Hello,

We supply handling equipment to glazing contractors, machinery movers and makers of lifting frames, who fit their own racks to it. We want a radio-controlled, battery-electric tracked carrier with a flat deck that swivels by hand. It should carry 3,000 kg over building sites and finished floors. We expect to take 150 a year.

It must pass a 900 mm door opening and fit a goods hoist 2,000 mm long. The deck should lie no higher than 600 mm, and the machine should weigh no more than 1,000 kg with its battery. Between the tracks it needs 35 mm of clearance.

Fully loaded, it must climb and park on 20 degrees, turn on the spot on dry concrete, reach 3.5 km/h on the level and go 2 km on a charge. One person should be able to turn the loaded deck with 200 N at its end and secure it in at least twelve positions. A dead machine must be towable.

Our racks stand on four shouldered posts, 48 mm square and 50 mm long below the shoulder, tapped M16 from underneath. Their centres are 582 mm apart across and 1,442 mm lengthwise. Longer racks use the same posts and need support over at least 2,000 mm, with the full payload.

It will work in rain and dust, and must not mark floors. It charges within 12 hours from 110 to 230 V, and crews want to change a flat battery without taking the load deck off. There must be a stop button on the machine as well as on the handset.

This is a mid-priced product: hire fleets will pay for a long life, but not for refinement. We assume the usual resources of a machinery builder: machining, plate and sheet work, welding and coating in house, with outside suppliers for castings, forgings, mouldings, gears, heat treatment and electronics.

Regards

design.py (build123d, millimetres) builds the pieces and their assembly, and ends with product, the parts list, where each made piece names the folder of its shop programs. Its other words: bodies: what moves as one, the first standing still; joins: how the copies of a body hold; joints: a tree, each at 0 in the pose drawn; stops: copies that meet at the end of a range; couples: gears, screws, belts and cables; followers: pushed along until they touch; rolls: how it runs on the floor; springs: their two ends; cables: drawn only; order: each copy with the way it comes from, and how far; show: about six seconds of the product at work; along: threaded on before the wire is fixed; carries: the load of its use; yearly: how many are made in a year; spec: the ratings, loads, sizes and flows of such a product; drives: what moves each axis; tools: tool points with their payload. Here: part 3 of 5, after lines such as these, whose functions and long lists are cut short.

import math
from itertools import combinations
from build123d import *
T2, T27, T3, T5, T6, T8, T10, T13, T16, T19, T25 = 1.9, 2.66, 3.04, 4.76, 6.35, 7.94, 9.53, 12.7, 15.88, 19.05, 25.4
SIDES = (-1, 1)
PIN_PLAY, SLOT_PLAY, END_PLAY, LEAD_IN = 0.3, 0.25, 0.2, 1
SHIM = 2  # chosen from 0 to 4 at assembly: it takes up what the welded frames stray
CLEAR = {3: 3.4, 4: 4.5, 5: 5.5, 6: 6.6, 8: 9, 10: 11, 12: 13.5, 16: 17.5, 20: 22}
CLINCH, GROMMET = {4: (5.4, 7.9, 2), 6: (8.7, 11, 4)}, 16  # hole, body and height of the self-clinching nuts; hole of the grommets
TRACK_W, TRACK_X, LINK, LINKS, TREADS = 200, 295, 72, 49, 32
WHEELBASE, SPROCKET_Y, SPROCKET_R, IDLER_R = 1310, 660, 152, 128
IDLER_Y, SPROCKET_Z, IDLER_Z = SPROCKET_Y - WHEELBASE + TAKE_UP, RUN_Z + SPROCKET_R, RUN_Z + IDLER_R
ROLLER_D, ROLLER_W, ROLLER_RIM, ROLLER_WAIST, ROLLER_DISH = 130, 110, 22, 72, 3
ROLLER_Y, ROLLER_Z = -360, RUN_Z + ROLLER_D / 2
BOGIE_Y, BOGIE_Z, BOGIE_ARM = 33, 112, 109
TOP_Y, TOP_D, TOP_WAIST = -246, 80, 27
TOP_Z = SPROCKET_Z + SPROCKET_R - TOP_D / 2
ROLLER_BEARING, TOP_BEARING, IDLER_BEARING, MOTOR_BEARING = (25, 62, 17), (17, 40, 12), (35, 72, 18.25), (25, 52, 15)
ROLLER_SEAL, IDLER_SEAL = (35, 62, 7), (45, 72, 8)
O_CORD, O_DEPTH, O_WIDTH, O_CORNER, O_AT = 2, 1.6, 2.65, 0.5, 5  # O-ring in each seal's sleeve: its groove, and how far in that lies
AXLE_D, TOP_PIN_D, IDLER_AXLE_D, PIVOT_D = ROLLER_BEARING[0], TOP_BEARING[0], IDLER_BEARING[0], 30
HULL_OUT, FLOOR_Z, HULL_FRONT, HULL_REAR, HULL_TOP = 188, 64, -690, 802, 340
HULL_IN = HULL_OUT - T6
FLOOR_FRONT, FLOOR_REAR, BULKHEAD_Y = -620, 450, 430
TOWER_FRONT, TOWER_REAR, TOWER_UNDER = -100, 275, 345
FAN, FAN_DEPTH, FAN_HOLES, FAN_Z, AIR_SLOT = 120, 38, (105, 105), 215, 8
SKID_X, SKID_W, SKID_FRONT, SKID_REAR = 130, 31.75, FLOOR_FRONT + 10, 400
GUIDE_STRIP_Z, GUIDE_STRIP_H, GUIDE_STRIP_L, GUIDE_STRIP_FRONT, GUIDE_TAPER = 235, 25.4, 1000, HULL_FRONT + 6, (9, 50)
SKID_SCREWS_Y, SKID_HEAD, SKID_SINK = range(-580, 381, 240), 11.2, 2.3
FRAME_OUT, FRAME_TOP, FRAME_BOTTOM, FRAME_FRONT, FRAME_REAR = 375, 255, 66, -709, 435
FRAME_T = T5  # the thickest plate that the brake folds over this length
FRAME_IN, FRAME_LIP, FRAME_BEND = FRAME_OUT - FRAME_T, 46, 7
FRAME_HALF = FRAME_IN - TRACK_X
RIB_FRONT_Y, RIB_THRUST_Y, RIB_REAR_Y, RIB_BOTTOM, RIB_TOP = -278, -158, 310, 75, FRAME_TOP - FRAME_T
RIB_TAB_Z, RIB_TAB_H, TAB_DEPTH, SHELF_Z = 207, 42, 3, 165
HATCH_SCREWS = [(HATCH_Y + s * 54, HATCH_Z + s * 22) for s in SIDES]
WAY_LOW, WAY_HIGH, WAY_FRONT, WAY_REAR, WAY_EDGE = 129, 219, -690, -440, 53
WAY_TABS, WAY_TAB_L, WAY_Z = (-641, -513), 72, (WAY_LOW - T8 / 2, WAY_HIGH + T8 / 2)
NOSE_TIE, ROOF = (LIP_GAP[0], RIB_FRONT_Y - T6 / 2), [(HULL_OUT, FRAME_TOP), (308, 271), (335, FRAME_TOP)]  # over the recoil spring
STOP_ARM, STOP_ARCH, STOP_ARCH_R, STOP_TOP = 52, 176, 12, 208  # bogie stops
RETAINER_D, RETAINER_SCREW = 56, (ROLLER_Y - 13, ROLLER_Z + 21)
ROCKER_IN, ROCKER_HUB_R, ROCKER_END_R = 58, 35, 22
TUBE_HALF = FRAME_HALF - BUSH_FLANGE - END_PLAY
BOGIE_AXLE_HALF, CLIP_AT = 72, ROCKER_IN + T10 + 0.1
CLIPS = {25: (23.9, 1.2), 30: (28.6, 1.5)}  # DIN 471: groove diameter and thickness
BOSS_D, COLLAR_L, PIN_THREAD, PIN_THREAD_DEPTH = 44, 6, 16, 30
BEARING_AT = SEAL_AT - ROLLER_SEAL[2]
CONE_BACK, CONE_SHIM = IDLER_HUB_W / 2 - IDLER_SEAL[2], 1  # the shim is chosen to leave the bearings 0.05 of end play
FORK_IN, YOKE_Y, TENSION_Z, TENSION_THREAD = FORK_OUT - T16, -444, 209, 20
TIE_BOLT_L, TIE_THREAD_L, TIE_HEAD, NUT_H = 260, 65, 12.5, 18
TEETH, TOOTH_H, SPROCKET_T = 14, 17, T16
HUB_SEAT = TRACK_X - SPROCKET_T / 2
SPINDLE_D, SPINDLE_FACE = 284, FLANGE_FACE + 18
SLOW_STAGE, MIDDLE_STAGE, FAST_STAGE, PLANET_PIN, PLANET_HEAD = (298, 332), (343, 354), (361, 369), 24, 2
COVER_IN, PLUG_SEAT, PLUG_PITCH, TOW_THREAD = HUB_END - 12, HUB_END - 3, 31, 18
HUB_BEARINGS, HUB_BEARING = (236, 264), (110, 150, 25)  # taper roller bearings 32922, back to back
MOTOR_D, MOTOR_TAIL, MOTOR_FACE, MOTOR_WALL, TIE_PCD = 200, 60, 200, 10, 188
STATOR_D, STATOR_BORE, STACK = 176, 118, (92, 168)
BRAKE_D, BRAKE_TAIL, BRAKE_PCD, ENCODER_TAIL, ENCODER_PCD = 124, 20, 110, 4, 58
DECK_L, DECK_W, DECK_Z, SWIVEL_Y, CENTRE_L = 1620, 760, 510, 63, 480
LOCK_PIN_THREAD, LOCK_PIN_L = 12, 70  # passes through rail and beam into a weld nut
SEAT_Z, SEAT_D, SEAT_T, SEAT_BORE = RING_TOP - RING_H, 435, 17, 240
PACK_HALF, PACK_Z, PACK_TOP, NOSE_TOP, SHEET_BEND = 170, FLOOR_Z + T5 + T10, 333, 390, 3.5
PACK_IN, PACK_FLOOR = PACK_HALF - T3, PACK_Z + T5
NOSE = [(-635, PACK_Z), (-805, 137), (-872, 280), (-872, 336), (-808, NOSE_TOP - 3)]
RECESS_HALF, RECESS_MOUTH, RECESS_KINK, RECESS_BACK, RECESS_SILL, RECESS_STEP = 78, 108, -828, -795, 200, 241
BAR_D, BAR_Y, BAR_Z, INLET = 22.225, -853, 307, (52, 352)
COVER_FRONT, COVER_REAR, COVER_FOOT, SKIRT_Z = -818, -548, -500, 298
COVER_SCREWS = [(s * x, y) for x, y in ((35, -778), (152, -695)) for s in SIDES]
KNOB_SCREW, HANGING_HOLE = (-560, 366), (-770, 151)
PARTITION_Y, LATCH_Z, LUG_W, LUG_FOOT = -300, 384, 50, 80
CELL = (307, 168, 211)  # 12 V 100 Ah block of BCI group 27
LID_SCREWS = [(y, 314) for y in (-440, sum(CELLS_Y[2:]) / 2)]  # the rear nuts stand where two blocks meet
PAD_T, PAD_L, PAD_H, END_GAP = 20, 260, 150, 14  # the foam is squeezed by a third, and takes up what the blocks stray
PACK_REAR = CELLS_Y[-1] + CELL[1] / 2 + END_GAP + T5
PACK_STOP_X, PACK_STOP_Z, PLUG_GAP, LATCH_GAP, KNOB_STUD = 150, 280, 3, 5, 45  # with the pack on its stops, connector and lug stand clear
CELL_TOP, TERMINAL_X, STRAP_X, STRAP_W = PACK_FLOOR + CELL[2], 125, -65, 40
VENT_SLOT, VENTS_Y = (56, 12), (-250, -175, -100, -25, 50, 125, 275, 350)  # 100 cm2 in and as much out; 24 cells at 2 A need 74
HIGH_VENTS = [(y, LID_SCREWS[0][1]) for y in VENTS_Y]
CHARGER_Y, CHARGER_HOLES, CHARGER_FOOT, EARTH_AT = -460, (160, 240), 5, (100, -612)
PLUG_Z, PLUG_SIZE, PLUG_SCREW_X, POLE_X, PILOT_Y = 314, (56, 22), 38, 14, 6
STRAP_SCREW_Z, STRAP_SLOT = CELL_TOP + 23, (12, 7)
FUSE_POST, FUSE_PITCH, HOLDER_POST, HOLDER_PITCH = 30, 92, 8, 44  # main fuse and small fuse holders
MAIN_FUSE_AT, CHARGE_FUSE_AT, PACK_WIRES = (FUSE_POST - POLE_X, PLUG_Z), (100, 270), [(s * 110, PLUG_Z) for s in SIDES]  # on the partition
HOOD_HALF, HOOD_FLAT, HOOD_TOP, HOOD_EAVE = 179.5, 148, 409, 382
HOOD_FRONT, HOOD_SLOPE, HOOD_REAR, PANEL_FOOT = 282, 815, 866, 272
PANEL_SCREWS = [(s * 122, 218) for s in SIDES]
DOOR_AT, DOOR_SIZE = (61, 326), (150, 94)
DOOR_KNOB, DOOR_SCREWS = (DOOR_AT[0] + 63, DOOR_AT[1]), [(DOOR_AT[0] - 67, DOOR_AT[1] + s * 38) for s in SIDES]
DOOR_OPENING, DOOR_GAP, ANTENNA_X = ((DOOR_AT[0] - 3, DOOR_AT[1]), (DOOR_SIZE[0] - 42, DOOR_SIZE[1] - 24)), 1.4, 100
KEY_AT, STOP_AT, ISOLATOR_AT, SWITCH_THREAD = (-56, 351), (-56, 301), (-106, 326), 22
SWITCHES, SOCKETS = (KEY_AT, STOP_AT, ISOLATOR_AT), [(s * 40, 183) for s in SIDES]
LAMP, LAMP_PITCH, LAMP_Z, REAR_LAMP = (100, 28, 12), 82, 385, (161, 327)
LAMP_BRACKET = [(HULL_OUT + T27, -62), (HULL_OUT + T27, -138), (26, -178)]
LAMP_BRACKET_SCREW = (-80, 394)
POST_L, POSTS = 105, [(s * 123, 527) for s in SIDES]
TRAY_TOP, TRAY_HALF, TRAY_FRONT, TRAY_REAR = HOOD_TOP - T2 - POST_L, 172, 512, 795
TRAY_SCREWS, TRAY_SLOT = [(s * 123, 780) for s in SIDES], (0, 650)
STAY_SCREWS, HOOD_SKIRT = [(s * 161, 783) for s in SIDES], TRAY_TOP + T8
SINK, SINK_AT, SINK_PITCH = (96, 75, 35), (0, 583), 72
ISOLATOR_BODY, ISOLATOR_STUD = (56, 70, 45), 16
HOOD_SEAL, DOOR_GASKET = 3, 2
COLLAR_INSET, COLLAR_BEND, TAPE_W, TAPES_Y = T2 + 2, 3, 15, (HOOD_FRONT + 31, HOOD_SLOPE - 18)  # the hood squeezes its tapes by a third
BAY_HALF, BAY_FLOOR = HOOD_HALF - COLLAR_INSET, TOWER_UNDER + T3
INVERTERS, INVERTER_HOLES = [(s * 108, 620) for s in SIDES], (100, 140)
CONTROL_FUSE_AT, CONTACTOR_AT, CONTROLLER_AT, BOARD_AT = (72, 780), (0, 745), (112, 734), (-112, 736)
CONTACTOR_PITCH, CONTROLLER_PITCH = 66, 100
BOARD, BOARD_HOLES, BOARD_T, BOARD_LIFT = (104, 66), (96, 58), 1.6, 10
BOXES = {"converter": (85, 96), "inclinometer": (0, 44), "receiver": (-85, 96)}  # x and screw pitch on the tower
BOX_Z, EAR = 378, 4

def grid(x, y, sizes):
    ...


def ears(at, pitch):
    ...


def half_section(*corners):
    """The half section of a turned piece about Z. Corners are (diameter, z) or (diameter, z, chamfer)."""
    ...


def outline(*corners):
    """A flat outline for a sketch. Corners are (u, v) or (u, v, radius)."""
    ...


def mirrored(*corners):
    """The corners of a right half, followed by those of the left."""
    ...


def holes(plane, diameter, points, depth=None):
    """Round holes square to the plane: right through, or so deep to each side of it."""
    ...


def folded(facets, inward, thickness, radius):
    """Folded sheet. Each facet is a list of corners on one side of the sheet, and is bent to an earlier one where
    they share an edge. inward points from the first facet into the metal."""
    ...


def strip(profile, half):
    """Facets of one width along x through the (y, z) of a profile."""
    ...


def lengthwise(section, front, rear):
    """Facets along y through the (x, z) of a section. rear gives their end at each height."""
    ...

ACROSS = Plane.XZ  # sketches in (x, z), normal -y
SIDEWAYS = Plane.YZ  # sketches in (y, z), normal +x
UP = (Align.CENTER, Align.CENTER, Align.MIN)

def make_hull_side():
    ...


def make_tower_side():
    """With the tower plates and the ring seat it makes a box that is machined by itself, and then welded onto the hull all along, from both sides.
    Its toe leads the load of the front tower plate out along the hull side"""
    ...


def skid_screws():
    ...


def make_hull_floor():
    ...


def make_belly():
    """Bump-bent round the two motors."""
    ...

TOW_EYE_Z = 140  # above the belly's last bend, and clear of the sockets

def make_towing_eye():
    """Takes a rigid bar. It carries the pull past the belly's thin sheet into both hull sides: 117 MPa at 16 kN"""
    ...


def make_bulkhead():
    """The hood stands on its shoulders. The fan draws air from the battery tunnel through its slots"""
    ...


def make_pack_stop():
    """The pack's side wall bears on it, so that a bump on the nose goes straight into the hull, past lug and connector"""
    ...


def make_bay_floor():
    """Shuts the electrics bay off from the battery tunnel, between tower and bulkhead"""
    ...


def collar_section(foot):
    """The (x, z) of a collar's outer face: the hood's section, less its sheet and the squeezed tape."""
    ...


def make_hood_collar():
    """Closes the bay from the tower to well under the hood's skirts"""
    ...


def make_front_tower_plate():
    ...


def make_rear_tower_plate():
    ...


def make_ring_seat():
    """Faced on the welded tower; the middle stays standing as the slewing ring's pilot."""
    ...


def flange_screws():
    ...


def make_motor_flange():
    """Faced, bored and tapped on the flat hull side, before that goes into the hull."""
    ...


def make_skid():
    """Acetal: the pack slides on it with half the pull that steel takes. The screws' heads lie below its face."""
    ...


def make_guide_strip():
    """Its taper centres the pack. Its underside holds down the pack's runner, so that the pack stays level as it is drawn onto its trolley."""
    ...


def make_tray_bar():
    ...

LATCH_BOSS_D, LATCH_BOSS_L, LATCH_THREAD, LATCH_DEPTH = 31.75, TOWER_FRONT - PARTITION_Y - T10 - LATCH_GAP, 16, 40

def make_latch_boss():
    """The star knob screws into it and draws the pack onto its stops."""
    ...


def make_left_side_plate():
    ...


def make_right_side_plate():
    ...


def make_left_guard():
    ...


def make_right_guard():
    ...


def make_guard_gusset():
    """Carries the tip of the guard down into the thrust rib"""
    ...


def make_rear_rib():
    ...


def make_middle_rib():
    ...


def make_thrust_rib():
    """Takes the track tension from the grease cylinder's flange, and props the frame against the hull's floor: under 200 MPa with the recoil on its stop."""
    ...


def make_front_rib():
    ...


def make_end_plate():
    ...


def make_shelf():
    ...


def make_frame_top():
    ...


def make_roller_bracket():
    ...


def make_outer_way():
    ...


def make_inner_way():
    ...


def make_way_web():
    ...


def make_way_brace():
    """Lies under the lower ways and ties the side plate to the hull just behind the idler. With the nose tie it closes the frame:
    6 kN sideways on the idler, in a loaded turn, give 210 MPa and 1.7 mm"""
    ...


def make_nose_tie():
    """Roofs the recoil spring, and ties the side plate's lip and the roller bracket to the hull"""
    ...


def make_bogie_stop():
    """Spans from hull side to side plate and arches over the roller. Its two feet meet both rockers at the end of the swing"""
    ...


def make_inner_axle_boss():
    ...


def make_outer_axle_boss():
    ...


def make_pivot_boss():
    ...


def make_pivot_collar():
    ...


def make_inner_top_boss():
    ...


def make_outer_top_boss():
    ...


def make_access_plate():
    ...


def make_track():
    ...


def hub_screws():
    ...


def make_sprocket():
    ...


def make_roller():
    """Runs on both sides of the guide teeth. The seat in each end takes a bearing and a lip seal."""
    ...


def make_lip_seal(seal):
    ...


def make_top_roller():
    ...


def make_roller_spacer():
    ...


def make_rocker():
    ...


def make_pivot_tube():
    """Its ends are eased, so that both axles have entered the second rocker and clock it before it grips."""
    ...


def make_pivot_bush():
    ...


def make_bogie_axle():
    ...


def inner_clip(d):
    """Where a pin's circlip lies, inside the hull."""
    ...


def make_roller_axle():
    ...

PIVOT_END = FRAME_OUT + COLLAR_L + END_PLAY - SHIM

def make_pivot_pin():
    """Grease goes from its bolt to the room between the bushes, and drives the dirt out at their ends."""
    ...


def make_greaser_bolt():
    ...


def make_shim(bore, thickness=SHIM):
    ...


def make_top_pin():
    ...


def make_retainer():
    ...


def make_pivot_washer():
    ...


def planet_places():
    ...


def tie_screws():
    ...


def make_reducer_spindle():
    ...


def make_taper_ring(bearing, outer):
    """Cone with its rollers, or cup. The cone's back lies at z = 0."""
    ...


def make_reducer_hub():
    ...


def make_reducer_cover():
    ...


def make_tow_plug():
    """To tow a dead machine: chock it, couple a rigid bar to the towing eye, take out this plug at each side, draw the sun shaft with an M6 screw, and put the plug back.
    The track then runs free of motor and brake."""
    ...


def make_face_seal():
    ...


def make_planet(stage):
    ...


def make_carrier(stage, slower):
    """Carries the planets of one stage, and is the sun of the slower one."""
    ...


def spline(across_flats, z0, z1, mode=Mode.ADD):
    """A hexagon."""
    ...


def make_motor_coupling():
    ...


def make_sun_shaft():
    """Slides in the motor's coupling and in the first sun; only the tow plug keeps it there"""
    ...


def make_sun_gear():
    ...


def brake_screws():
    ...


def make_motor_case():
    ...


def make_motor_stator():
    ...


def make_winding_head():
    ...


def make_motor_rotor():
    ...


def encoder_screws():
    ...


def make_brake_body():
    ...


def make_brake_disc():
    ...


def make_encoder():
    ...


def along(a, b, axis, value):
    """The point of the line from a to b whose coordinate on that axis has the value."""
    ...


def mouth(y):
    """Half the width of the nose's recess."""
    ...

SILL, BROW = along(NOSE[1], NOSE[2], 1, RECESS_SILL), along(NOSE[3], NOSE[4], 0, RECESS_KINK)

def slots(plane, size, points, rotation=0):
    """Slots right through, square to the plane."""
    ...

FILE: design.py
def make_cheek(side=1):
    """Lines one side of the recess, and flares toward its mouth."""
    front, low = NOSE[2][0] + 2, RECESS_SILL + 12
    flare = [(RECESS_KINK, low), (along(NOSE[1], NOSE[2], 1, low)[0] + 3, low), (front, NOSE[2][1]), (front, NOSE[3][1] - 1), (RECESS_KINK, BROW[1] - 2)]
    wall = [(RECESS_KINK, low), (RECESS_KINK, BROW[1] - 2), (NOSE[4][0], NOSE[4][1] - 2), (RECESS_BACK + 10, NOSE[4][1] - 2), (RECESS_BACK + 10, low)]
    with BuildPart() as part:
        add(folded([[(side * (mouth(y) - 0.1), y, z) for y, z in f] for f in (wall, flare)], (-side, 0, 0), T3, SHEET_BEND))
    return part.part


def make_left_cheek():
    return make_cheek(1)


def make_right_cheek():
    return make_cheek(-1)


def make_recess_back():
    profile = [(RECESS_BACK, NOSE_TOP - T6), (RECESS_BACK, RECESS_STEP), (SILL[0] + 1, SILL[1] + 4)]
    with BuildPart() as part:
        add(folded(strip(profile, RECESS_HALF - 0.1 - T3), (0, 1, 0), T3, SHEET_BEND))
        holes(ACROSS, SWITCH_THREAD + 0.5, [INLET])
    return part.part


BAR_MITRE = math.degrees(math.atan2(RECESS_MOUTH - RECESS_HALF, RECESS_KINK - NOSE[2][0]))
BAR_HALF = mouth(BAR_Y) - 0.1 - T3 / math.cos(math.radians(BAR_MITRE))


def make_handle_bar():
    with BuildPart() as part:
        Cylinder(BAR_D / 2, 2 * BAR_HALF + BAR_D, rotation=(0, 90, 0))
        for s in SIDES:
            split(bisect_by=Plane((s * BAR_HALF, 0, 0), z_dir=(s, math.tan(math.radians(BAR_MITRE)), 0)), keep=Keep.BOTTOM)
    return part.part


def make_cover_bridge():
    with BuildPart() as part:
        with BuildSketch():
            add(outline(*mirrored((RECESS_HALF - T3 - 1, RECESS_BACK - 6), (RECESS_HALF - T3 - 1, RECESS_BACK + 12), (PACK_IN, RECESS_BACK + 12), (PACK_IN, COVER_SCREWS[-1][1] + 15))))
        extrude(amount=-T6)
        holes(Plane.XY, 6, COVER_SCREWS)
    return part.part


def pack_wall():
    return outline(*mirrored((PACK_IN - 5, PACK_FLOOR), (PACK_IN, PACK_FLOOR + 5), (PACK_IN, PACK_TOP)))


def make_partition():
    """Parts the charger from the cells. Its lug stands through the lid and takes the star knob."""
    with BuildPart() as part:
        with BuildSketch(ACROSS):
            add(pack_wall())
            add(outline(*mirrored((LUG_FOOT / 2, PACK_TOP - 1), (LUG_W / 2, LATCH_Z), (LUG_W / 2, LATCH_Z + 24, 12))))
            with Locations((0, 170)):
                RectangleRounded(220, 100, 30, mode=Mode.SUBTRACT)
        extrude(amount=-T10)
        holes(ACROSS, CLEAR[16], [(0, LATCH_Z)])
        slots(ACROSS, STRAP_SLOT, [(STRAP_X, STRAP_SCREW_Z)], 90)
        holes(ACROSS, GROMMET, PACK_WIRES)
        holes(ACROSS, 4, ears(MAIN_FUSE_AT, FUSE_PITCH) + ears(CHARGE_FUSE_AT, HOLDER_PITCH))
    return part.part


def make_pack_end():
    with BuildPart() as part:
        with BuildSketch(ACROSS):
            add(pack_wall())
            with Locations((0, PLUG_Z)):
                Rectangle(PLUG_SIZE[0] + 1, PLUG_SIZE[1] + 1, mode=Mode.SUBTRACT)
        extrude(amount=T5)
        holes(ACROSS, 5, [(s * PLUG_SCREW_X, PLUG_Z) for s in SIDES])
        slots(ACROSS, STRAP_SLOT, [(STRAP_X, STRAP_SCREW_Z)], 90)
    return part.part


def make_cell_strap():
    front, rear, top = PARTITION_Y + T10, PACK_REAR - T5, PACK_TOP - 3
    with BuildPart() as part:
        add(folded(strip([(front, top), (front, CELL_TOP), (rear, CELL_TOP), (rear, top)], STRAP_W / 2), (0, 1, 0), T5, FRAME_BEND))
        holes(ACROSS, 6, [(0, STRAP_SCREW_Z)])
    return part.part


COVER_HALF = PACK_HALF + 0.1 + T2


def make_nose_cover():
    w, z, relief = COVER_HALF, NOSE_TOP + T2, 7
    lip, foot = (COVER_FRONT - 18, z - 14), (COVER_FOOT - 2, PACK_TOP + 4)
    top = [(x, y, z) for x, y in mirrored((RECESS_HALF - 14, COVER_FRONT + 14), (RECESS_HALF - 4, COVER_FRONT), (w - relief, COVER_FRONT), (w - relief, COVER_FRONT + relief), (w, COVER_FRONT + relief),
                                          (w, COVER_REAR - relief), (w - relief, COVER_REAR - relief), (w - relief, COVER_REAR))]
    skirt = [(COVER_FRONT + relief, z), (COVER_FRONT + relief, z - 6), (COVER_FRONT - 6, z - 6), lip, (-781, SKIRT_Z + 3), (-774, SKIRT_Z), (COVER_FOOT, SKIRT_Z), (COVER_FOOT, PACK_TOP + 2),
             (COVER_REAR + 4, z - 6), (COVER_REAR - relief, z - 6), (COVER_REAR - relief, z)]
    lips = [[(s * (RECESS_HALF - 4), COVER_FRONT, z), (s * (w - relief), COVER_FRONT, z), (s * (w - relief), *lip), (s * (RECESS_HALF + 6), *lip)] for s in SIDES]
    with BuildPart() as part:
        add(folded([top, *([(s * w, *p) for p in skirt] for s in SIDES), *lips, *strip([(COVER_REAR, z), foot], w - relief)], (0, 0, -1), T2, 2))
        holes(Plane.XY, CLEAR[6], COVER_SCREWS)
        holes(SIDEWAYS, CLEAR[6], [KNOB_SCREW])
    return part.part


def make_pack_lid():
    z, ends = PACK_TOP + T2, (COVER_FOOT + 1, PACK_REAR)
    with BuildPart() as part:
        skirts = [[(s * COVER_HALF, ends[0], z), (s * COVER_HALF, ends[1], z), (s * COVER_HALF, ends[1], SKIRT_Z), (s * COVER_HALF, ends[0], SKIRT_Z)] for s in SIDES]
        add(folded([*strip([(y, z) for y in ends], COVER_HALF), *skirts], (0, 0, -1), T2, 2))
        with Locations((0, PARTITION_Y + T10 / 2, z)):
            Box(LUG_FOOT + 2, T10 + 2, 10, mode=Mode.SUBTRACT)
        holes(SIDEWAYS, CLEAR[4], LID_SCREWS)
        slots(SIDEWAYS, VENT_SLOT, HIGH_VENTS)
    return part.part


def make_cell():
    with BuildPart() as part:
        Box(*CELL, align=UP)
        chamfer(part.edges(), 5)
        with Locations(*((s * CELL[0] / 2, 0, CELL[2] - 22) for s in SIDES)):  # grips
            Box(30, 90, 24, mode=Mode.SUBTRACT)
        with Locations(*((s * TERMINAL_X, 0, CELL[2]) for s in SIDES)):
            Cylinder(10, 20, align=UP)
    return part.part


def make_cell_pad():
    """Foam between a wall of the pack and the blocks, drawn as it is before they squeeze it."""
    with BuildPart() as part:
        with BuildSketch(SIDEWAYS):
            RectangleRounded(PAD_L, PAD_H, 5)
        extrude(amount=PAD_T / 2, both=True)
    return part.part


def make_charger():
    with BuildPart() as part:
        Box(CHARGER_HOLES[0] + 20, CHARGER_HOLES[1] + 20, CHARGER_FOOT, align=UP)
        Box(CHARGER_HOLES[0] + 20, CHARGER_HOLES[1] - 24, 80, align=UP)
        with Locations(*((15 * k, 0, 80) for k in range(-5, 6))):  # cooling fins
            Box(8, CHARGER_HOLES[1], 24, mode=Mode.SUBTRACT)
        holes(Plane.XY, CLEAR[5], grid(0, 0, CHARGER_HOLES))
    return part.part


def connector(reach):
    """One half of the pack's connector: its flange lies on z = 0, and its terminals point to -z."""
    with BuildPart() as part:
        Box(2 * PLUG_SCREW_X + 16, PLUG_SIZE[1] + 6, EAR, align=UP)
        with Locations((0, 0, -24)):
            Box(*PLUG_SIZE, 24 + reach, align=UP)
        holes(Plane.XY, CLEAR[5], [(s * PLUG_SCREW_X, 0) for s in SIDES])
    return part.part


PLUG_REACH = (BULKHEAD_Y - PACK_REAR - PLUG_GAP) / 2


def make_hull_plug():
    with BuildPart() as part:
        add(connector(PLUG_REACH))
        with Locations(*((s * POLE_X, 0, PLUG_REACH) for s in SIDES)):
            Cylinder(5, 20, align=UP)
        with Locations(*((0, s * PILOT_Y, PLUG_REACH) for s in SIDES)):
            Cylinder(1.5, 12, align=UP)
    return part.part


def make_pack_socket():
    """The live half: its contacts lie sunk."""
    with BuildPart() as part:
        add(connector(PLUG_REACH))
        holes(Plane.XY.offset(PLUG_REACH), 10.1, [(s * POLE_X, 0) for s in SIDES], 22)
        holes(Plane.XY.offset(PLUG_REACH), 3.1, [(0, s * PILOT_Y) for s in SIDES], 14)
    return part.part


def make_star_knob():
    with BuildPart() as part:
        with BuildSketch(Plane.XY.offset(24)):
            Circle(29)
            with PolarLocations(31, 7):
                Circle(8.5, mode=Mode.SUBTRACT)
        extrude(amount=20)
        revolve(half_section((0, -KNOB_STUD), (LATCH_THREAD, -KNOB_STUD, 1), (LATCH_THREAD, 0), (30, 0), (30, 24), (0, 24)), Axis.Z)
    return part.part


def make_knob_screw():
    with BuildPart() as part:
        revolve(half_section((0, -10), (6, -10, 0.5), (6, 0), (28, 0), (28, 9, 1), (0, 9)), Axis.Z)
    return part.part


# ---- Rear hood, lamps and electrics

PANEL_LAP = HULL_REAR + T27
PANEL_PROFILE = [(HOOD_SLOPE, HOOD_TOP), (HOOD_REAR, HOOD_EAVE), (HOOD_REAR, PANEL_FOOT), (PANEL_LAP, PANEL_FOOT - 29), (PANEL_LAP, PANEL_SCREWS[0][1] - 14)]
PANEL_FACE = ACROSS.offset(-HOOD_REAR)
CROWN, UNDERSIDE = (Plane((0, (a[0] + b[0]) / 2, (a[1] + b[1]) / 2), x_dir=(1, 0, 0), z_dir=(0, a[1] - b[1], b[0] - a[0])) for a, b in (PANEL_PROFILE[:2], PANEL_PROFILE[2:4]))


def make_hood():
    """A plain cover: nothing is wired to it."""
    top = strip([(HOOD_FRONT, HOOD_TOP), (HOOD_SLOPE - 0.2, HOOD_TOP)], HOOD_FLAT)
    eaves = [[(s * HOOD_FLAT, HOOD_FRONT, HOOD_TOP), (s * HOOD_FLAT, HOOD_SLOPE - 0.2, HOOD_TOP), (s * HOOD_HALF, HOOD_REAR, HOOD_EAVE), (s * HOOD_HALF, HOOD_FRONT + 28, HOOD_EAVE)] for s in SIDES]
    skirt = [(HOOD_FRONT + 28, HOOD_EAVE), *PANEL_PROFILE[1:3], (PANEL_LAP + 2, PANEL_PROFILE[3][1]), (PANEL_LAP + 2, HOOD_SKIRT), (HOOD_FRONT + 28, HOOD_SKIRT)]
    with BuildPart() as part:
        add(folded([*top, *eaves, *([(s * HOOD_HALF, *p) for p in skirt] for s in SIDES)], (0, 0, -1), T2, 2))
        holes(Plane.XY, CLEAR[8], POSTS)
    return part.part


def rear_lamp_screws():
    return [(s * REAR_LAMP[0], REAR_LAMP[1] + t * LAMP_PITCH / 2) for s in SIDES for t in SIDES]


def make_tail_panel():
    """Fixed to belly and tray, so that switches and lamps are wired and serviced with the hood off."""
    w, crown = HOOD_HALF - T2 - 0.5, along(*PANEL_PROFILE[:2], 0, HOOD_SLOPE + 1.5)
    slope = mirrored((HOOD_FLAT - 3, *crown), (w - 1.5, *PANEL_PROFILE[1]))
    with BuildPart() as part:
        add(folded([*strip(PANEL_PROFILE[1:], w), slope], (0, -1, 0), T27, 3))
        with BuildSketch(PANEL_FACE):
            with Locations(DOOR_OPENING[0]):
                RectangleRounded(*DOOR_OPENING[1], 8)
        extrude(amount=T27, mode=Mode.SUBTRACT)
        with BuildSketch(UNDERSIDE):  # the cooling air leaves downward
            with GridLocations(2 * AIR_SLOT, 0, 19, 1):
                SlotOverall(38, AIR_SLOT, rotation=90)
        extrude(amount=T27 + 1, both=True, mode=Mode.SUBTRACT)
        holes(CROWN, SWITCH_THREAD + 0.5, [(ANTENNA_X, 0)], 5)
        holes(PANEL_FACE, SWITCH_THREAD + 0.5, SWITCHES, 5)
        holes(PANEL_FACE, 8, [(s * REAR_LAMP[0], REAR_LAMP[1]) for s in SIDES], 5)
        holes(PANEL_FACE, CLINCH[6][0], [DOOR_KNOB], 5)
        holes(PANEL_FACE, CLINCH[4][0], DOOR_SCREWS + rear_lamp_screws(), 5)
        holes(ACROSS.offset(-PANEL_LAP), CLEAR[5], PANEL_SCREWS, 5)
    return part.part


def make_tail_stay():
    """Holds the tail panel to the tray; the hood stands on its toe"""
    (x, y), wall = STAY_SCREWS[1], HOOD_REAR - T27
    with BuildPart() as part:
        with BuildSketch():
            add(outline((x - 11, y - 11, 3), (HULL_IN - 1, y - 11, 3), (HULL_IN - 1, HULL_REAR - 2, 3), (x + 11, HULL_REAR - 2, 4), (x + 11, wall), (x - 11, wall)))
        extrude(amount=T8 / 2, both=True)
        holes(Plane.XY, CLEAR[6], [(x, y)])
    return part.part


def make_tail_collar():
    """Welded all along to the tail panel's inside. It lies under the seam with the hood as a gutter, and drips off outside the tray"""
    (y0, z0), (y1, z1) = PANEL_PROFILE[:2]
    under = T27 / math.sin(math.atan2(z0 - z1, y1 - y0))
    rear = lambda z: min(along(*PANEL_PROFILE[:2], 1, z)[0] - under, HOOD_REAR - T27)
    with BuildPart() as part:
        add(folded(lengthwise(collar_section(HOOD_SKIRT + 2), TAPES_Y[1] - 2, rear), (-1, 0, 0), T27, COLLAR_BEND))
    return part.part


def make_collar_tape():
    """Sponge on a collar, drawn as it is before the hood squeezes it"""
    with BuildPart() as part:
        add(folded(lengthwise(collar_section(BAY_FLOOR), 0, lambda z: TAPE_W), (1, 0, 0), HOOD_SEAL, COLLAR_BEND + T27))
    return part.part


def make_hood_seal():
    """Foam between the hood's skirt and the hull side, drawn as it is before they squeeze it"""
    with BuildPart() as part:
        with BuildSketch(SIDEWAYS):
            add(outline((HOOD_FRONT + 30, HULL_TOP - 15), (HULL_REAR - 8, HULL_TOP - 15), (HULL_REAR - 8, HULL_TOP - 3), (HOOD_FRONT + 30, HULL_TOP - 3)))
        extrude(amount=HOOD_SEAL / 2, both=True)
    return part.part


def make_door_gasket():
    """Foam, drawn as it is before the door squeezes it"""
    with BuildPart() as part:
        with BuildSketch(ACROSS):
            with Locations(DOOR_AT):
                RectangleRounded(*DOOR_SIZE, 6)
            with Locations(DOOR_OPENING[0]):
                RectangleRounded(*DOOR_OPENING[1], 8, mode=Mode.SUBTRACT)
        extrude(amount=-DOOR_GASKET)
        holes(ACROSS, CLEAR[6], [DOOR_KNOB])
        holes(ACROSS, CLEAR[4], DOOR_SCREWS)
    return part.part


def make_service_door():
    with BuildPart() as part:
        with BuildSketch(ACROSS):
            with Locations(DOOR_AT):
                RectangleRounded(*DOOR_SIZE, 6)
        extrude(amount=-T2)
        holes(ACROSS, CLEAR[6], [DOOR_KNOB])
        holes(ACROSS, CLEAR[4], DOOR_SCREWS)
    return part.part


def make_switch_plate():
    with BuildPart() as part:
        with BuildSketch(ACROSS):
            with Locations(((KEY_AT[0] + ISOLATOR_AT[0]) / 2, ISOLATOR_AT[1])):
                RectangleRounded(104, 98, 4)
        extrude(amount=-T2)
        holes(ACROSS, SWITCH_THREAD + 0.5, SWITCHES)
    return part.part


def lamp_face(side):
    """The middle of the lamp on one wing of the lamp bracket: x lies along the wing, z points out of it."""
    a, b = (Vector(side * x, y, LAMP_Z) for x, y in LAMP_BRACKET[1:])
    way = (a - b).normalized()
    return Plane(b + way * 62, x_dir=way, z_dir=way.cross(Vector(0, 0, side)))


def make_lamp_bracket():
    plan, low, high = mirrored(*LAMP_BRACKET), LAMP_Z - 28, LAMP_Z + 24
    with BuildPart() as part:
        add(folded([[(*a, low), (*b, low), (*b, high), (*a, high)] for a, b in zip(plan, plan[1:])], (-1, 0, 0), T27, 3))
        holes(ACROSS, 33, [(0, LATCH_Z)])
        holes(SIDEWAYS, CLEAR[6], [LAMP_BRACKET_SCREW])
        for s in SIDES:
            holes(lamp_face(s), CLINCH[4][0], [(t * LAMP_PITCH / 2, 0) for t in SIDES], 5)
            holes(lamp_face(s), 8, [(0, 0)], 5)
    return part.part


def make_lamp():
    with BuildPart() as part:
        with BuildSketch():
            RectangleRounded(*LAMP[:2], 10)
        extrude(amount=LAMP[2])
        fillet(part.edges().group_by(Axis.Z)[-1], 3)
        holes(Plane.XY, CLEAR[4], [(s * LAMP_PITCH / 2, 0) for s in SIDES])
        holes(Plane.XY.offset(LAMP[2]), 9, [(s * LAMP_PITCH / 2, 0) for s in SIDES], LAMP[2] - 6)
    return part.part


def tray_units():
    """The screws of fuse holder, contactor and controller."""
    return ears(CONTROL_FUSE_AT, HOLDER_PITCH) + ears(CONTACTOR_AT, CONTACTOR_PITCH) + ears(CONTROLLER_AT, CONTROLLER_PITCH)


def inverter_screws():
    return [p for x, y in INVERTERS for p in grid(x, y, INVERTER_HOLES)]

def make_tray():
    """Aluminium: it takes the inverters' heat, about 200 W over a loaded run, to the heat sink and the fan's air."""
    with BuildPart() as part:
        with BuildSketch():
            add(outline(*mirrored((TRAY_HALF, TRAY_FRONT, 6), (TRAY_HALF, TRAY_REAR, 6))))
            with Locations(TRAY_SLOT):
                RectangleRounded(86, 54, 12, mode=Mode.SUBTRACT)
        extrude(amount=-T10)
        holes(Plane.XY, CLEAR[8], POSTS + TRAY_SCREWS)
        holes(Plane.XY, 6, inverter_screws() + STAY_SCREWS)
        holes(Plane.XY, CLEAR[4], ears(SINK_AT, SINK_PITCH))
        holes(Plane.XY, 4, tray_units())
        holes(Plane.XY, 3, grid(*BOARD_AT, BOARD_HOLES))
    return part.part


def make_heat_sink():
    """Hangs under the tray on thermal paste, with its fins along the fan's air."""
    width, length, height = SINK
    with BuildPart() as part:
        Box(*SINK, align=UP)
        with Locations(*((x, 0, 8) for x in range(-42, 43, 7))):
            Box(5, length, height, align=UP, mode=Mode.SUBTRACT)
        holes(Plane.XY, 4, ears((0, 0), SINK_PITCH), 8)
    return part.part


def make_fan():
    with BuildPart() as part:
        with BuildSketch():
            RectangleRounded(FAN, FAN, 6)
            Circle(FAN / 2 - 2, mode=Mode.SUBTRACT)
        extrude(amount=FAN_DEPTH)
        with Locations((0, 0, 4)):
            Cylinder(22, FAN_DEPTH - 4, align=UP)
        with Locations((0, 0, FAN_DEPTH - 2)):  # struts
            Box(FAN - 2, 5, 4)
            Box(5, FAN - 2, 4)
        with PolarLocations(38, 7), Locations((0, 0, 18)):  # blades
            Box(36, 26, 1.5, rotation=(50, 0, 0))
        holes(Plane.XY, CLEAR[4], grid(0, 0, FAN_HOLES))
    return part.part


PHASE_POSTS, SUPPLY_POSTS, INVERTER_H = [(30 * k, -45) for k in (-1, 0, 1)], [(s * 25, 45) for s in SIDES], 48


def make_inverter():
    with BuildPart() as part:
        Box(INVERTER_HOLES[0] + 20, INVERTER_HOLES[1] + 15, 7, align=UP)
        Box(INVERTER_HOLES[0] + 14, INVERTER_HOLES[1] - 16, INVERTER_H, align=UP)
        chamfer(part.edges().group_by(Axis.Z)[-1], 3)
        with Locations(*((x, y, INVERTER_H) for x, y in PHASE_POSTS + SUPPLY_POSTS)):
            Cylinder(7, 14, align=UP)
        with Locations((0, 0, INVERTER_H)):  # keyed signal plug
            Box(44, 30, 18, align=UP)
        holes(Plane.XY, CLEAR[6], grid(0, 0, INVERTER_HOLES))
    return part.part


def eared_box(pitch, width, height, posts=()):
    """A sealed unit with a screw ear at each end, and its terminal posts or plug on top."""
    with BuildPart() as part:
        Box(pitch + 12, min(width, 24), EAR, align=UP)
        Box(pitch - 14, width, height, align=UP)
        chamfer(part.edges().group_by(Axis.Z)[-1], 2)
        with Locations(*((x, y, height) for x, y in posts or [(0, 0)])):
            Cylinder(7, 14, align=UP)
        holes(Plane.XY, CLEAR[4], [(s * pitch / 2, 0) for s in SIDES])
    return part.part


def make_fuse():
    return eared_box(FUSE_PITCH, 26, 10, [(s * FUSE_POST, 0) for s in SIDES])


def make_fuse_holder():
    return eared_box(HOLDER_PITCH, 24, 16, [(s * HOLDER_POST, 0) for s in SIDES])


def make_contactor():
    return eared_box(CONTACTOR_PITCH, 56, 48, [(0, s * 16) for s in SIDES])


def make_controller():
    return eared_box(CONTROLLER_PITCH, 60, 28)


def make_converter():
    return eared_box(BOXES["converter"][1], 46, 40)


def make_inclinometer():
    return eared_box(BOXES["inclinometer"][1], 36, 20)


def make_receiver():
    return eared_box(BOXES["receiver"][1], 46, 32)


def make_relay_board():
    with BuildPart() as part:
        with BuildSketch():
            Rectangle(*BOARD)
        extrude(amount=BOARD_T)
        holes(Plane.XY, 3.2, grid(0, 0, BOARD_HOLES))
    return part.part


def panel_part(*head, depth=36):
    """What is set into a 22.5 hole from outside (+z) and held by a nut behind."""
    with BuildPart() as part:
        revolve(half_section((0, -depth), (SWITCH_THREAD - 2, -depth, 1), (SWITCH_THREAD - 2, -16), (SWITCH_THREAD, -16), (SWITCH_THREAD, 0), *head), Axis.Z)
    return part.part


def make_key_switch():
    with BuildPart() as part:
        add(panel_part((29, 0), (29, 6, 1.5), (0, 6)))
        Box(3, 20, 26, align=UP)
    return part.part


def make_stop_button():
    return panel_part((29, 0), (29, 8), (20, 8), (20, 15), (40, 15), (40, 24, 4), (0, 26))


def make_isolator():
    """Set in from behind the panel at z = 0. Its two M10 studs take the lugs of the 50 mm2 cables."""
    depth = ISOLATOR_BODY[2]
    with BuildPart() as part:
        with BuildSketch():
            RectangleRounded(*ISOLATOR_BODY[:2], 10)
        extrude(amount=-depth)
        with Locations(*((0, s * ISOLATOR_STUD, -depth - 20) for s in SIDES)):
            Cylinder(5, 20, align=UP)
            with Locations((0, 0, 6)):
                Cylinder(8, 14, align=UP)
        Cylinder(SWITCH_THREAD / 2, 14, align=UP)
        spline(9, 14, 26)
        holes(Plane.XY.offset(26), 4, [(0, 0)], 11)
    return part.part


def make_isolator_handle():
    with BuildPart() as part:
        with BuildSketch(Plane.XY.offset(20)):
            Ellipse(10, 32)
        extrude(amount=12)
        with Locations((0, 0, 15)):
            Cylinder(8, 5, align=UP)
        spline(9.1, 15, 26, Mode.SUBTRACT)
        holes(Plane.XY, CLEAR[4], [(0, 0)])
        holes(Plane.XY.offset(32), 8.5, [(0, 0)], 3)
    return part.part


def make_antenna():
    """Stands outside the steelwork, on the crown of the tail panel"""
    return panel_part((40, 0), (40, 11, 4), (0, 12), depth=20)


def make_socket():
    return panel_part((32, 0), (32, 5, 1.5), (24, 5), (24, 7), (0, 7), depth=30)


def make_mains_inlet():
    return panel_part((28, 0), (28, 8, 1), (22, 8), (22, 14), (27, 14), (27, 30, 2), (0, 30))


def make_panel_nut():
    with BuildPart() as part:
        spline(27, 0, 5)
        holes(Plane.XY, SWITCH_THREAD, [(0, 0)])
    return part.part


def pillar(thread, across_flats, length, stud):
    with BuildPart() as part:
        spline(across_flats, 0, length)
        with Locations((0, 0, -stud)):
            Cylinder(thread / 2, stud, align=UP)
        holes(Plane.XY.offset(length), thread, [(0, 0)], 2.3 * thread)
    return part.part


# ---- Standard parts

HEADS = {"ISO4762": {3: (5.5, 3, 2.5), 4: (7, 4, 3), 6: (10, 6, 5), 8: (13, 8, 6), 12: (18, 12, 10)},  # diameter or flats, height, key
         "ISO7380": {4: (7.6, 2.2, 2.5), 5: (9.5, 2.75, 3), 6: (10.5, 3.3, 4), 8: (14, 4.4, 5)},
         "ISO4017": {5: (8, 3.5, 0), 8: (13, 5.3, 0), 12: (18, 7.5, 0), 16: (24, 10, 0)},
         "ISO4014": {20: (30, TIE_HEAD, 0)}}


def make_screw(name):
    standard, size = name.split(" M")
    d, length = map(int, size.split("x"))
    width, height, key = HEADS[standard][d]
    with BuildPart() as part:
        if not key:
            spline(width, 0, height)
        elif standard == "ISO7380":
            revolve(half_section((0, 0), (width, 0), (width, 0.15 * height), (0.8 * width, 0.65 * height), (0.4 * width, height), (0, height)), Axis.Z)
        else:
            revolve(half_section((0, 0), (width, 0), (width, height, 0.08 * d), (0, height)), Axis.Z)
        revolve(half_section((0, -length), (d, -length, 0.5), (d, 0), (0, 0)), Axis.Z)
        if key:
            spline(key, 0.45 * height, height, Mode.SUBTRACT)
    return part.part


def make_skid_screw():
    """ISO 10642 M5 x 12."""
    with BuildPart() as part:
        revolve(half_section((0, -12), (5, -12, 0.5), (5, (5 - SKID_HEAD) / 2), (SKID_HEAD, 0), (0, 0)), Axis.Z)
        spline(3, -2, 0, Mode.SUBTRACT)
    return part.part


def make_clinch_nut(d):
    shank, body, height = CLINCH[d]
    with BuildPart() as part:
        revolve(half_section((d, -0.9), (shank, -0.9), (shank, 0), (body, 0), (body, height), (d, height)), Axis.Z)
    return part.part


def make_grommet():
    bore, lip = 9, GROMMET + 3
    with BuildPart() as part:
        revolve(half_section((bore, -3, 0.5), (lip, -3, 1.5), (lip, 0), (GROMMET, 0), (GROMMET, T10), (lip, T10), (lip, T10 + 3, 1.5), (bore, T10 + 3, 0.5)), Axis.Z)
    return part.part


def make_earth_lug():
    with BuildPart() as part:
        with BuildSketch():
            Circle(5)
            Rectangle(12, 4, align=(Align.MAX, Align.CENTER))
            Circle(2.65, mode=Mode.SUBTRACT)
        extrude(amount=1)
        with Locations((-14, 0, 0)):
            Box(10, 5, 5, align=UP)
    return part.part


def make_nut():
    with BuildPart() as part:
        spline(30, 0, NUT_H)
        holes(Plane.XY, TENSION_THREAD, [(0, 0)])
    return part.part


def make_weld_nut():
    with BuildPart() as part:
        spline(19, 0, 10)
        holes(Plane.XY, LOCK_PIN_THREAD, [(0, 0)])
    return part.part


def make_rod(diameter, z0, z1):
    with BuildPart() as part:
        revolve(half_section((0, z0), (diameter, z0, 0.4), (diameter, z1, 0.4), (0, z1)), Axis.Z)
    return part.part


def make_bearing_ring(bearing, outer):
    """The inner or the outer ring of a sealed ball bearing; the balls are drawn with the outer one."""
    bore, outside, width = bearing
    between = bore + 0.32 * (outside - bore)
    with BuildPart() as part:
        if outer:
            race = outside - 0.3 * (outside - bore)
            revolve(half_section((between + 0.1, 0.3), (race, 0.3), (race, 0), (outside, 0, 0.3), (outside, width, 0.3), (race, width), (race, width - 0.3), (between + 0.1, width - 0.3),
                                 (between + 0.1, 0.7 * width), (between - 2.9, 0.5 * width), (between + 0.1, 0.3 * width)), Axis.Z)
        else:
            revolve(half_section((bore, 0, 0.3), (between, 0), (between, 0.3 * width), (between - 3, 0.5 * width), (between, 0.7 * width), (between, width), (bore, width, 0.3)), Axis.Z)
    return part.part


def make_o_ring(bore):
    with BuildPart() as part:
        Torus((bore + O_CORD) / 2, O_CORD / 2)
    return part.part


def make_circlip(shaft):
    groove, thickness = CLIPS[shaft]
    with BuildPart() as part:
        with BuildSketch():
            Circle(shaft / 2 + 3)
            Circle(groove / 2, mode=Mode.SUBTRACT)
            with Locations((shaft / 2, 0)):
                Rectangle(12, 3, mode=Mode.SUBTRACT)
        extrude(amount=thickness)
    return part.part


# ---- Places

REARWARD, FORWARD, DOWN = Rot(-90, 0, 0), Rot(90, 0, 0), Rot(180, 0, 0)  # turn a piece's z that way
STATIONS = (ROLLER_Y, BOGIE_Y - BOGIE_ARM, BOGIE_Y + BOGIE_ARM)
SWIVEL = Pos(0, SWIVEL_Y, 0)


def copies(piece, places):
    return [place * piece for place in places]


def both(x, y=0, z=0):
    """A flat piece at each side, not turned."""
    return [Pos(s * x, y, z) for s in SIDES]


def ribs(*ys):
    return [Pos(0, y, 0) * Rot(0, 0, 90 - 90 * s) for s in SIDES for y in ys]


def shelves(*heights):
    return [Pos(0, 0, z) * Rot(0, 90 - 90 * s, 0) for s in SIDES for z in heights]


def handed(x, y=0, z=0):
    """At each side, with the piece's x pointing out of the machine."""
    return [Pos(s * x, y, z) * Rot(0, 90 - 90 * s, 0) for s in SIDES]


def outward(x, *spots, way=1):
    """At each side and each (y, z), with the piece's z pointing out of the machine (way -1: into it)."""
    return [Pos(s * x, y, z) * Rot(0, 90 * s * way, 0) for s in SIDES for y, z in spots]


def ends(reach, *spots):
    """At both ends of a wheel's axle, so far from the middle of the track, with z pointing away from it."""
    return [Pos(s * TRACK_X + e * reach, y, z) * Rot(0, 90 * e, 0) for s in SIDES for y, z in spots for e in SIDES]


def drives(*inner):
    return [axis * place for axis in outward(0, (SPROCKET_Y, SPROCKET_Z)) for place in inner or [Pos()]]


def spots(points, z, turn=Pos()):
    return [Pos(x, y, z) * turn for x, y in points]


def facing(turn, y, points):
    return [Pos(x, y, z) * turn for x, z in points]


def tensioners(*ys, turn=REARWARD):
    return [Pos(s * TRACK_X, y, TENSION_Z) * turn for s in SIDES for y in ys]


LOWER, IDLER_AXIS, TOP_AXIS, PIVOT = [(y, ROLLER_Z) for y in STATIONS], (IDLER_Y, IDLER_Z), (TOP_Y, TOP_Z), (BOGIE_Y, BOGIE_Z)
MOTOR_BEARINGS = (Pos(0, 0, MOTOR_TAIL + 3), Pos(0, 0, MOTOR_FACE - MOTOR_BEARING[2]))
HUB_PLACES = (Pos(0, 0, HUB_BEARINGS[0]), Pos(0, 0, HUB_BEARINGS[1] + HUB_BEARING[2]) * DOWN)
LAMPS = [lamp_face(s).location for s in SIDES] + facing(REARWARD * Rot(0, 0, 90), HOOD_REAR, [(s * REAR_LAMP[0], REAR_LAMP[1]) for s in SIDES])
CONE_PLACES = [place * DOWN for place in ends(CONE_BACK, IDLER_AXIS)]
LOCK_PIN = f"ISO4017 M{LOCK_PIN_THREAD}x{LOCK_PIN_L}"
HALF_TURN = {-1: Rot(0, 0, 180), 1: Pos()}
ANTENNA, ISOLATOR = CROWN.location * Pos(ANTENNA_X, 0), facing(REARWARD, HOOD_REAR - T27, [ISOLATOR_AT])[0]
DOOR_FACE, PAD_Z = HOOD_REAR + DOOR_GAP + T2, PACK_FLOOR + CELL[2] / 2

if __name__ == "__main__":
    assembly = Compound(children=[
        Pos(0, 0, FLOOR_Z) * make_hull_floor(),  # Hull floor-1
        *copies(make_hull_side(), both(HULL_OUT - T6 / 2)),  # Hull side
        make_belly(),  # Belly-1
        Pos(0, HULL_REAR, TOW_EYE_Z) * make_towing_eye(),  # Towing eye-1
        Pos(0, BULKHEAD_Y, 0) * make_bulkhead(),  # Bulkhead-1
        *copies(make_pack_stop(), shelves(PACK_STOP_Z)),  # Pack stop
        *copies(make_tower_side(), both(HULL_OUT - T16 / 2)),  # Tower side
        Pos(0, TOWER_FRONT, 0) * make_front_tower_plate(),  # Front tower plate-1
        Pos(0, TOWER_REAR, 0) * make_rear_tower_plate(),  # Rear tower plate-1
        Pos(0, SWIVEL_Y, SEAT_Z) * make_ring_seat(),  # Ring seat-1
        Pos(0, 0, TOWER_UNDER) * make_bay_floor(),  # Bay floor-1
        Pos() * make_hood_collar(),  # Hood collar-1
        *copies(make_motor_flange(), handed(HULL_OUT + T19 / 2, SPROCKET_Y, SPROCKET_Z)),  # Motor flange
        *copies(make_skid(), both(SKID_X, 0, PACK_Z - T10 / 2)),  # Skid
        *copies(make_skid_screw(), spots(skid_screws(), PACK_Z - SKID_SINK)),  # Skid screw
        *copies(make_guide_strip(), handed(HULL_IN, 0, GUIDE_STRIP_Z)),  # Guide strip
        *copies(make_tray_bar(), spots([(0, POSTS[0][1]), (0, TRAY_SCREWS[0][1])], TRAY_TOP - T10)),  # Tray bar
        Pos(0, TOWER_FRONT, LATCH_Z) * FORWARD * make_latch_boss(),  # Latch boss-1
        Pos() * make_right_side_plate(),  # Right side plate-1
        Pos() * make_left_side_plate(),  # Left side plate-1
        Pos() * make_right_guard(),  # Right guard-1
        Pos() * make_left_guard(),  # Left guard-1
        *copies(make_guard_gusset(), ribs(RIB_THRUST_Y + T10 / 2)),  # Guard gusset
        *copies(make_end_plate(), ribs(FRAME_REAR + T13 / 2)),  # End plate
        *copies(make_rear_rib(), ribs(RIB_REAR_Y)),  # Rear rib
        *copies(make_middle_rib(), ribs(BOGIE_Y)),  # Middle rib
        *copies(make_thrust_rib(), ribs(RIB_THRUST_Y)),  # Thrust rib
        *copies(make_front_rib(), ribs(RIB_FRONT_Y)),  # Front rib
        *copies(make_shelf(), shelves(SHELF_Z)),  # Shelf
        *copies(make_frame_top(), shelves(FRAME_TOP - FRAME_T / 2)),  # Frame top
        *copies(make_roller_bracket(), both(FRAME_OUT + T6 / 2)),  # Roller bracket
        *copies(make_outer_way(), shelves(*WAY_Z)),  # Outer way
        *copies(make_inner_way(), shelves(*WAY_Z)),  # Inner way
        *copies(make_way_web(), both(TRACK_X - FRAME_HALF - T5 / 2)),  # Way web
        *copies(make_way_brace(), shelves(WAY_LOW - T8 - T13 / 2)),  # Way brace
        *copies(make_nose_tie(), ribs(sum(NOSE_TIE) / 2)),  # Nose tie
        *copies(make_bogie_stop(), ribs(BOGIE_Y - STOP_ARM, BOGIE_Y + STOP_ARM)),  # Bogie stop
        *copies(make_inner_axle_boss(), outward(HULL_OUT, LOWER[0])),  # Inner axle boss
        *copies(make_outer_axle_boss(), outward(FRAME_IN, LOWER[0], way=-1)),  # Outer axle boss
        *copies(make_pivot_boss(), outward(HULL_OUT, PIVOT)),  # Pivot boss
        *copies(make_pivot_collar(), outward(FRAME_OUT, PIVOT)),  # Pivot collar
        *copies(make_inner_top_boss(), outward(HULL_OUT, TOP_AXIS)),  # Inner top boss
        *copies(make_outer_top_boss(), outward(FRAME_OUT, TOP_AXIS, way=-1)),  # Outer top boss
        *copies(make_access_plate(), both(FRAME_OUT + T3 / 2)),  # Access plate
        *copies(make_screw("ISO4017 M5x8"), outward(FRAME_OUT + T3, *HATCH_SCREWS)),  # Access screw
        *copies(make_track(), both(TRACK_X)),  # Track
        *copies(make_sprocket(), drives(Pos(0, 0, HUB_SEAT))),  # Sprocket
        *copies(make_screw("ISO4762 M12x35"), drives(*spots(hub_screws(), HUB_SEAT + SPROCKET_T))),  # Sprocket screw
        *copies(make_screw("ISO4762 M12x35"), drives(*spots(flange_screws(), SPINDLE_FACE))),  # Flange screw
        *copies(make_reducer_spindle(), drives()),  # Reducer spindle
        *copies(make_reducer_hub(), drives()),  # Reducer hub
        *copies(make_reducer_cover(), drives()),  # Reducer cover
        *copies(make_tow_plug(), drives(Pos(0, 0, PLUG_SEAT))),  # Tow plug
        *copies(make_face_seal(), drives()),  # Face seal
        *copies(make_taper_ring(HUB_BEARING, False), drives(*HUB_PLACES)),  # Hub bearing inner
        *copies(make_taper_ring(HUB_BEARING, True), drives(*HUB_PLACES)),  # Hub bearing outer
        *copies(make_planet(SLOW_STAGE), drives(*spots(planet_places(), 0))),  # Slow planet
        *copies(make_planet(MIDDLE_STAGE), drives(*spots(planet_places(), 0))),  # Middle planet
        *copies(make_planet(FAST_STAGE), drives(*spots(planet_places(), 0))),  # Fast planet
        *copies(make_carrier(MIDDLE_STAGE, SLOW_STAGE), drives()),  # Planet carrier
        *copies(make_carrier(FAST_STAGE, MIDDLE_STAGE), drives()),  # Fast carrier
        *copies(make_sun_gear(), drives()),  # Sun gear
        *copies(make_sun_shaft(), drives()),  # Sun shaft
        *copies(make_motor_coupling(), drives()),  # Motor coupling
        *copies(make_motor_case(), drives()),  # Motor case
        *copies(make_motor_stator(), drives()),  # Motor stator
        *copies(make_winding_head(), drives(Pos(0, 0, STACK[0]) * DOWN, Pos(0, 0, STACK[1]))),  # Winding head
        *copies(make_motor_rotor(), drives()),  # Motor rotor
        *copies(make_bearing_ring(MOTOR_BEARING, False), drives(*MOTOR_BEARINGS)),  # Motor bearing inner
        *copies(make_bearing_ring(MOTOR_BEARING, True), drives(*MOTOR_BEARINGS)),  # Motor bearing outer
        *copies(make_screw("ISO4762 M6x150"), drives(*spots(tie_screws(), MOTOR_TAIL, DOWN))),  # Motor screw
        *copies(make_brake_body(), drives()),  # Brake body
        *copies(make_brake_disc(), drives()),  # Brake disc
        *copies(make_screw("ISO4762 M6x50"), drives(*spots(brake_screws(), BRAKE_TAIL, DOWN))),  # Brake screw
        *copies(make_encoder(), drives()),  # Encoder
        *copies(make_screw("ISO4762 M4x12"), drives(*spots(encoder_screws(), BRAKE_TAIL - EAR, DOWN))),  # Encoder screw
        *copies(make_roller(), outward(TRACK_X, *LOWER)),  # Roller
        *copies(make_bearing_ring(ROLLER_BEARING, False), ends(BEARING_AT - ROLLER_BEARING[2], *LOWER)),  # Roller bearing inner
        *copies(make_bearing_ring(ROLLER_BEARING, True), ends(BEARING_AT - ROLLER_BEARING[2], *LOWER)),  # Roller bearing outer
        *copies(make_lip_seal(ROLLER_SEAL), ends(BEARING_AT, *LOWER)),  # Roller seal
        *copies(make_roller_spacer(), ends(BEARING_AT + END_PLAY / 2, *LOWER)),  # Roller spacer
        *copies(make_o_ring(AXLE_D), ends(BEARING_AT + END_PLAY / 2 + O_AT, *LOWER)),  # Roller O-ring
        *copies(make_roller_axle(), outward(0, LOWER[0])),  # Roller axle
        *copies(make_shim(AXLE_D), outward(TRACK_X - ROCKER_IN - SHIM, LOWER[0])),  # Roller shim
        *copies(make_circlip(AXLE_D), outward(inner_clip(AXLE_D) + 0.05, LOWER[0])),  # Roller circlip
        *copies(make_shim(PIN_THREAD + 1), outward(FRAME_OUT - SHIM, LOWER[0]) + outward(PIVOT_END, PIVOT)),  # End shim
        *copies(make_retainer(), both(FRAME_OUT + T5 / 2, *LOWER[0])),  # Retainer
        *copies(make_screw("ISO4017 M16x25"), outward(FRAME_OUT + T5, LOWER[0])),  # Pin bolt
        *copies(make_greaser_bolt(), outward(PIVOT_END + SHIM + T3, PIVOT)),  # Greaser bolt
        *copies(make_screw("ISO4762 M4x10"), outward(FRAME_OUT + T5, RETAINER_SCREW)),  # Retainer screw
        *copies(make_rocker(), [Pos(s * TRACK_X + e * (ROCKER_IN + T10 / 2), *PIVOT) * SIDEWAYS.location for s in SIDES for e in SIDES]),  # Rocker
        *copies(make_pivot_tube(), outward(TRACK_X, PIVOT)),  # Pivot tube
        *copies(make_pivot_bush(), ends(TUBE_HALF, PIVOT)),  # Pivot bush
        *copies(make_bogie_axle(), outward(TRACK_X, *LOWER[1:])),  # Bogie axle
        *copies(make_circlip(AXLE_D), ends(CLIP_AT + 0.05, *LOWER[1:])),  # Axle circlip
        *copies(make_pivot_pin(), outward(0, PIVOT)),  # Pivot pin
        *copies(make_circlip(PIVOT_D), outward(inner_clip(PIVOT_D) + 0.05, PIVOT)),  # Pivot circlip
        *copies(make_pivot_washer(), outward(PIVOT_END + SHIM, PIVOT)),  # Pivot washer
        *copies(make_shim(PIVOT_D), outward(TRACK_X - FRAME_HALF - SHIM, PIVOT)),  # Pivot shim
        *copies(make_top_roller(), outward(TRACK_X, TOP_AXIS)),  # Top roller
        *copies(make_bearing_ring(TOP_BEARING, False), ends(ROLLER_W / 2 - TOP_BEARING[2], TOP_AXIS)),  # Top bearing inner
        *copies(make_bearing_ring(TOP_BEARING, True), ends(ROLLER_W / 2 - TOP_BEARING[2], TOP_AXIS)),  # Top bearing outer
        *copies(make_top_pin(), outward(0, TOP_AXIS)),  # Top pin
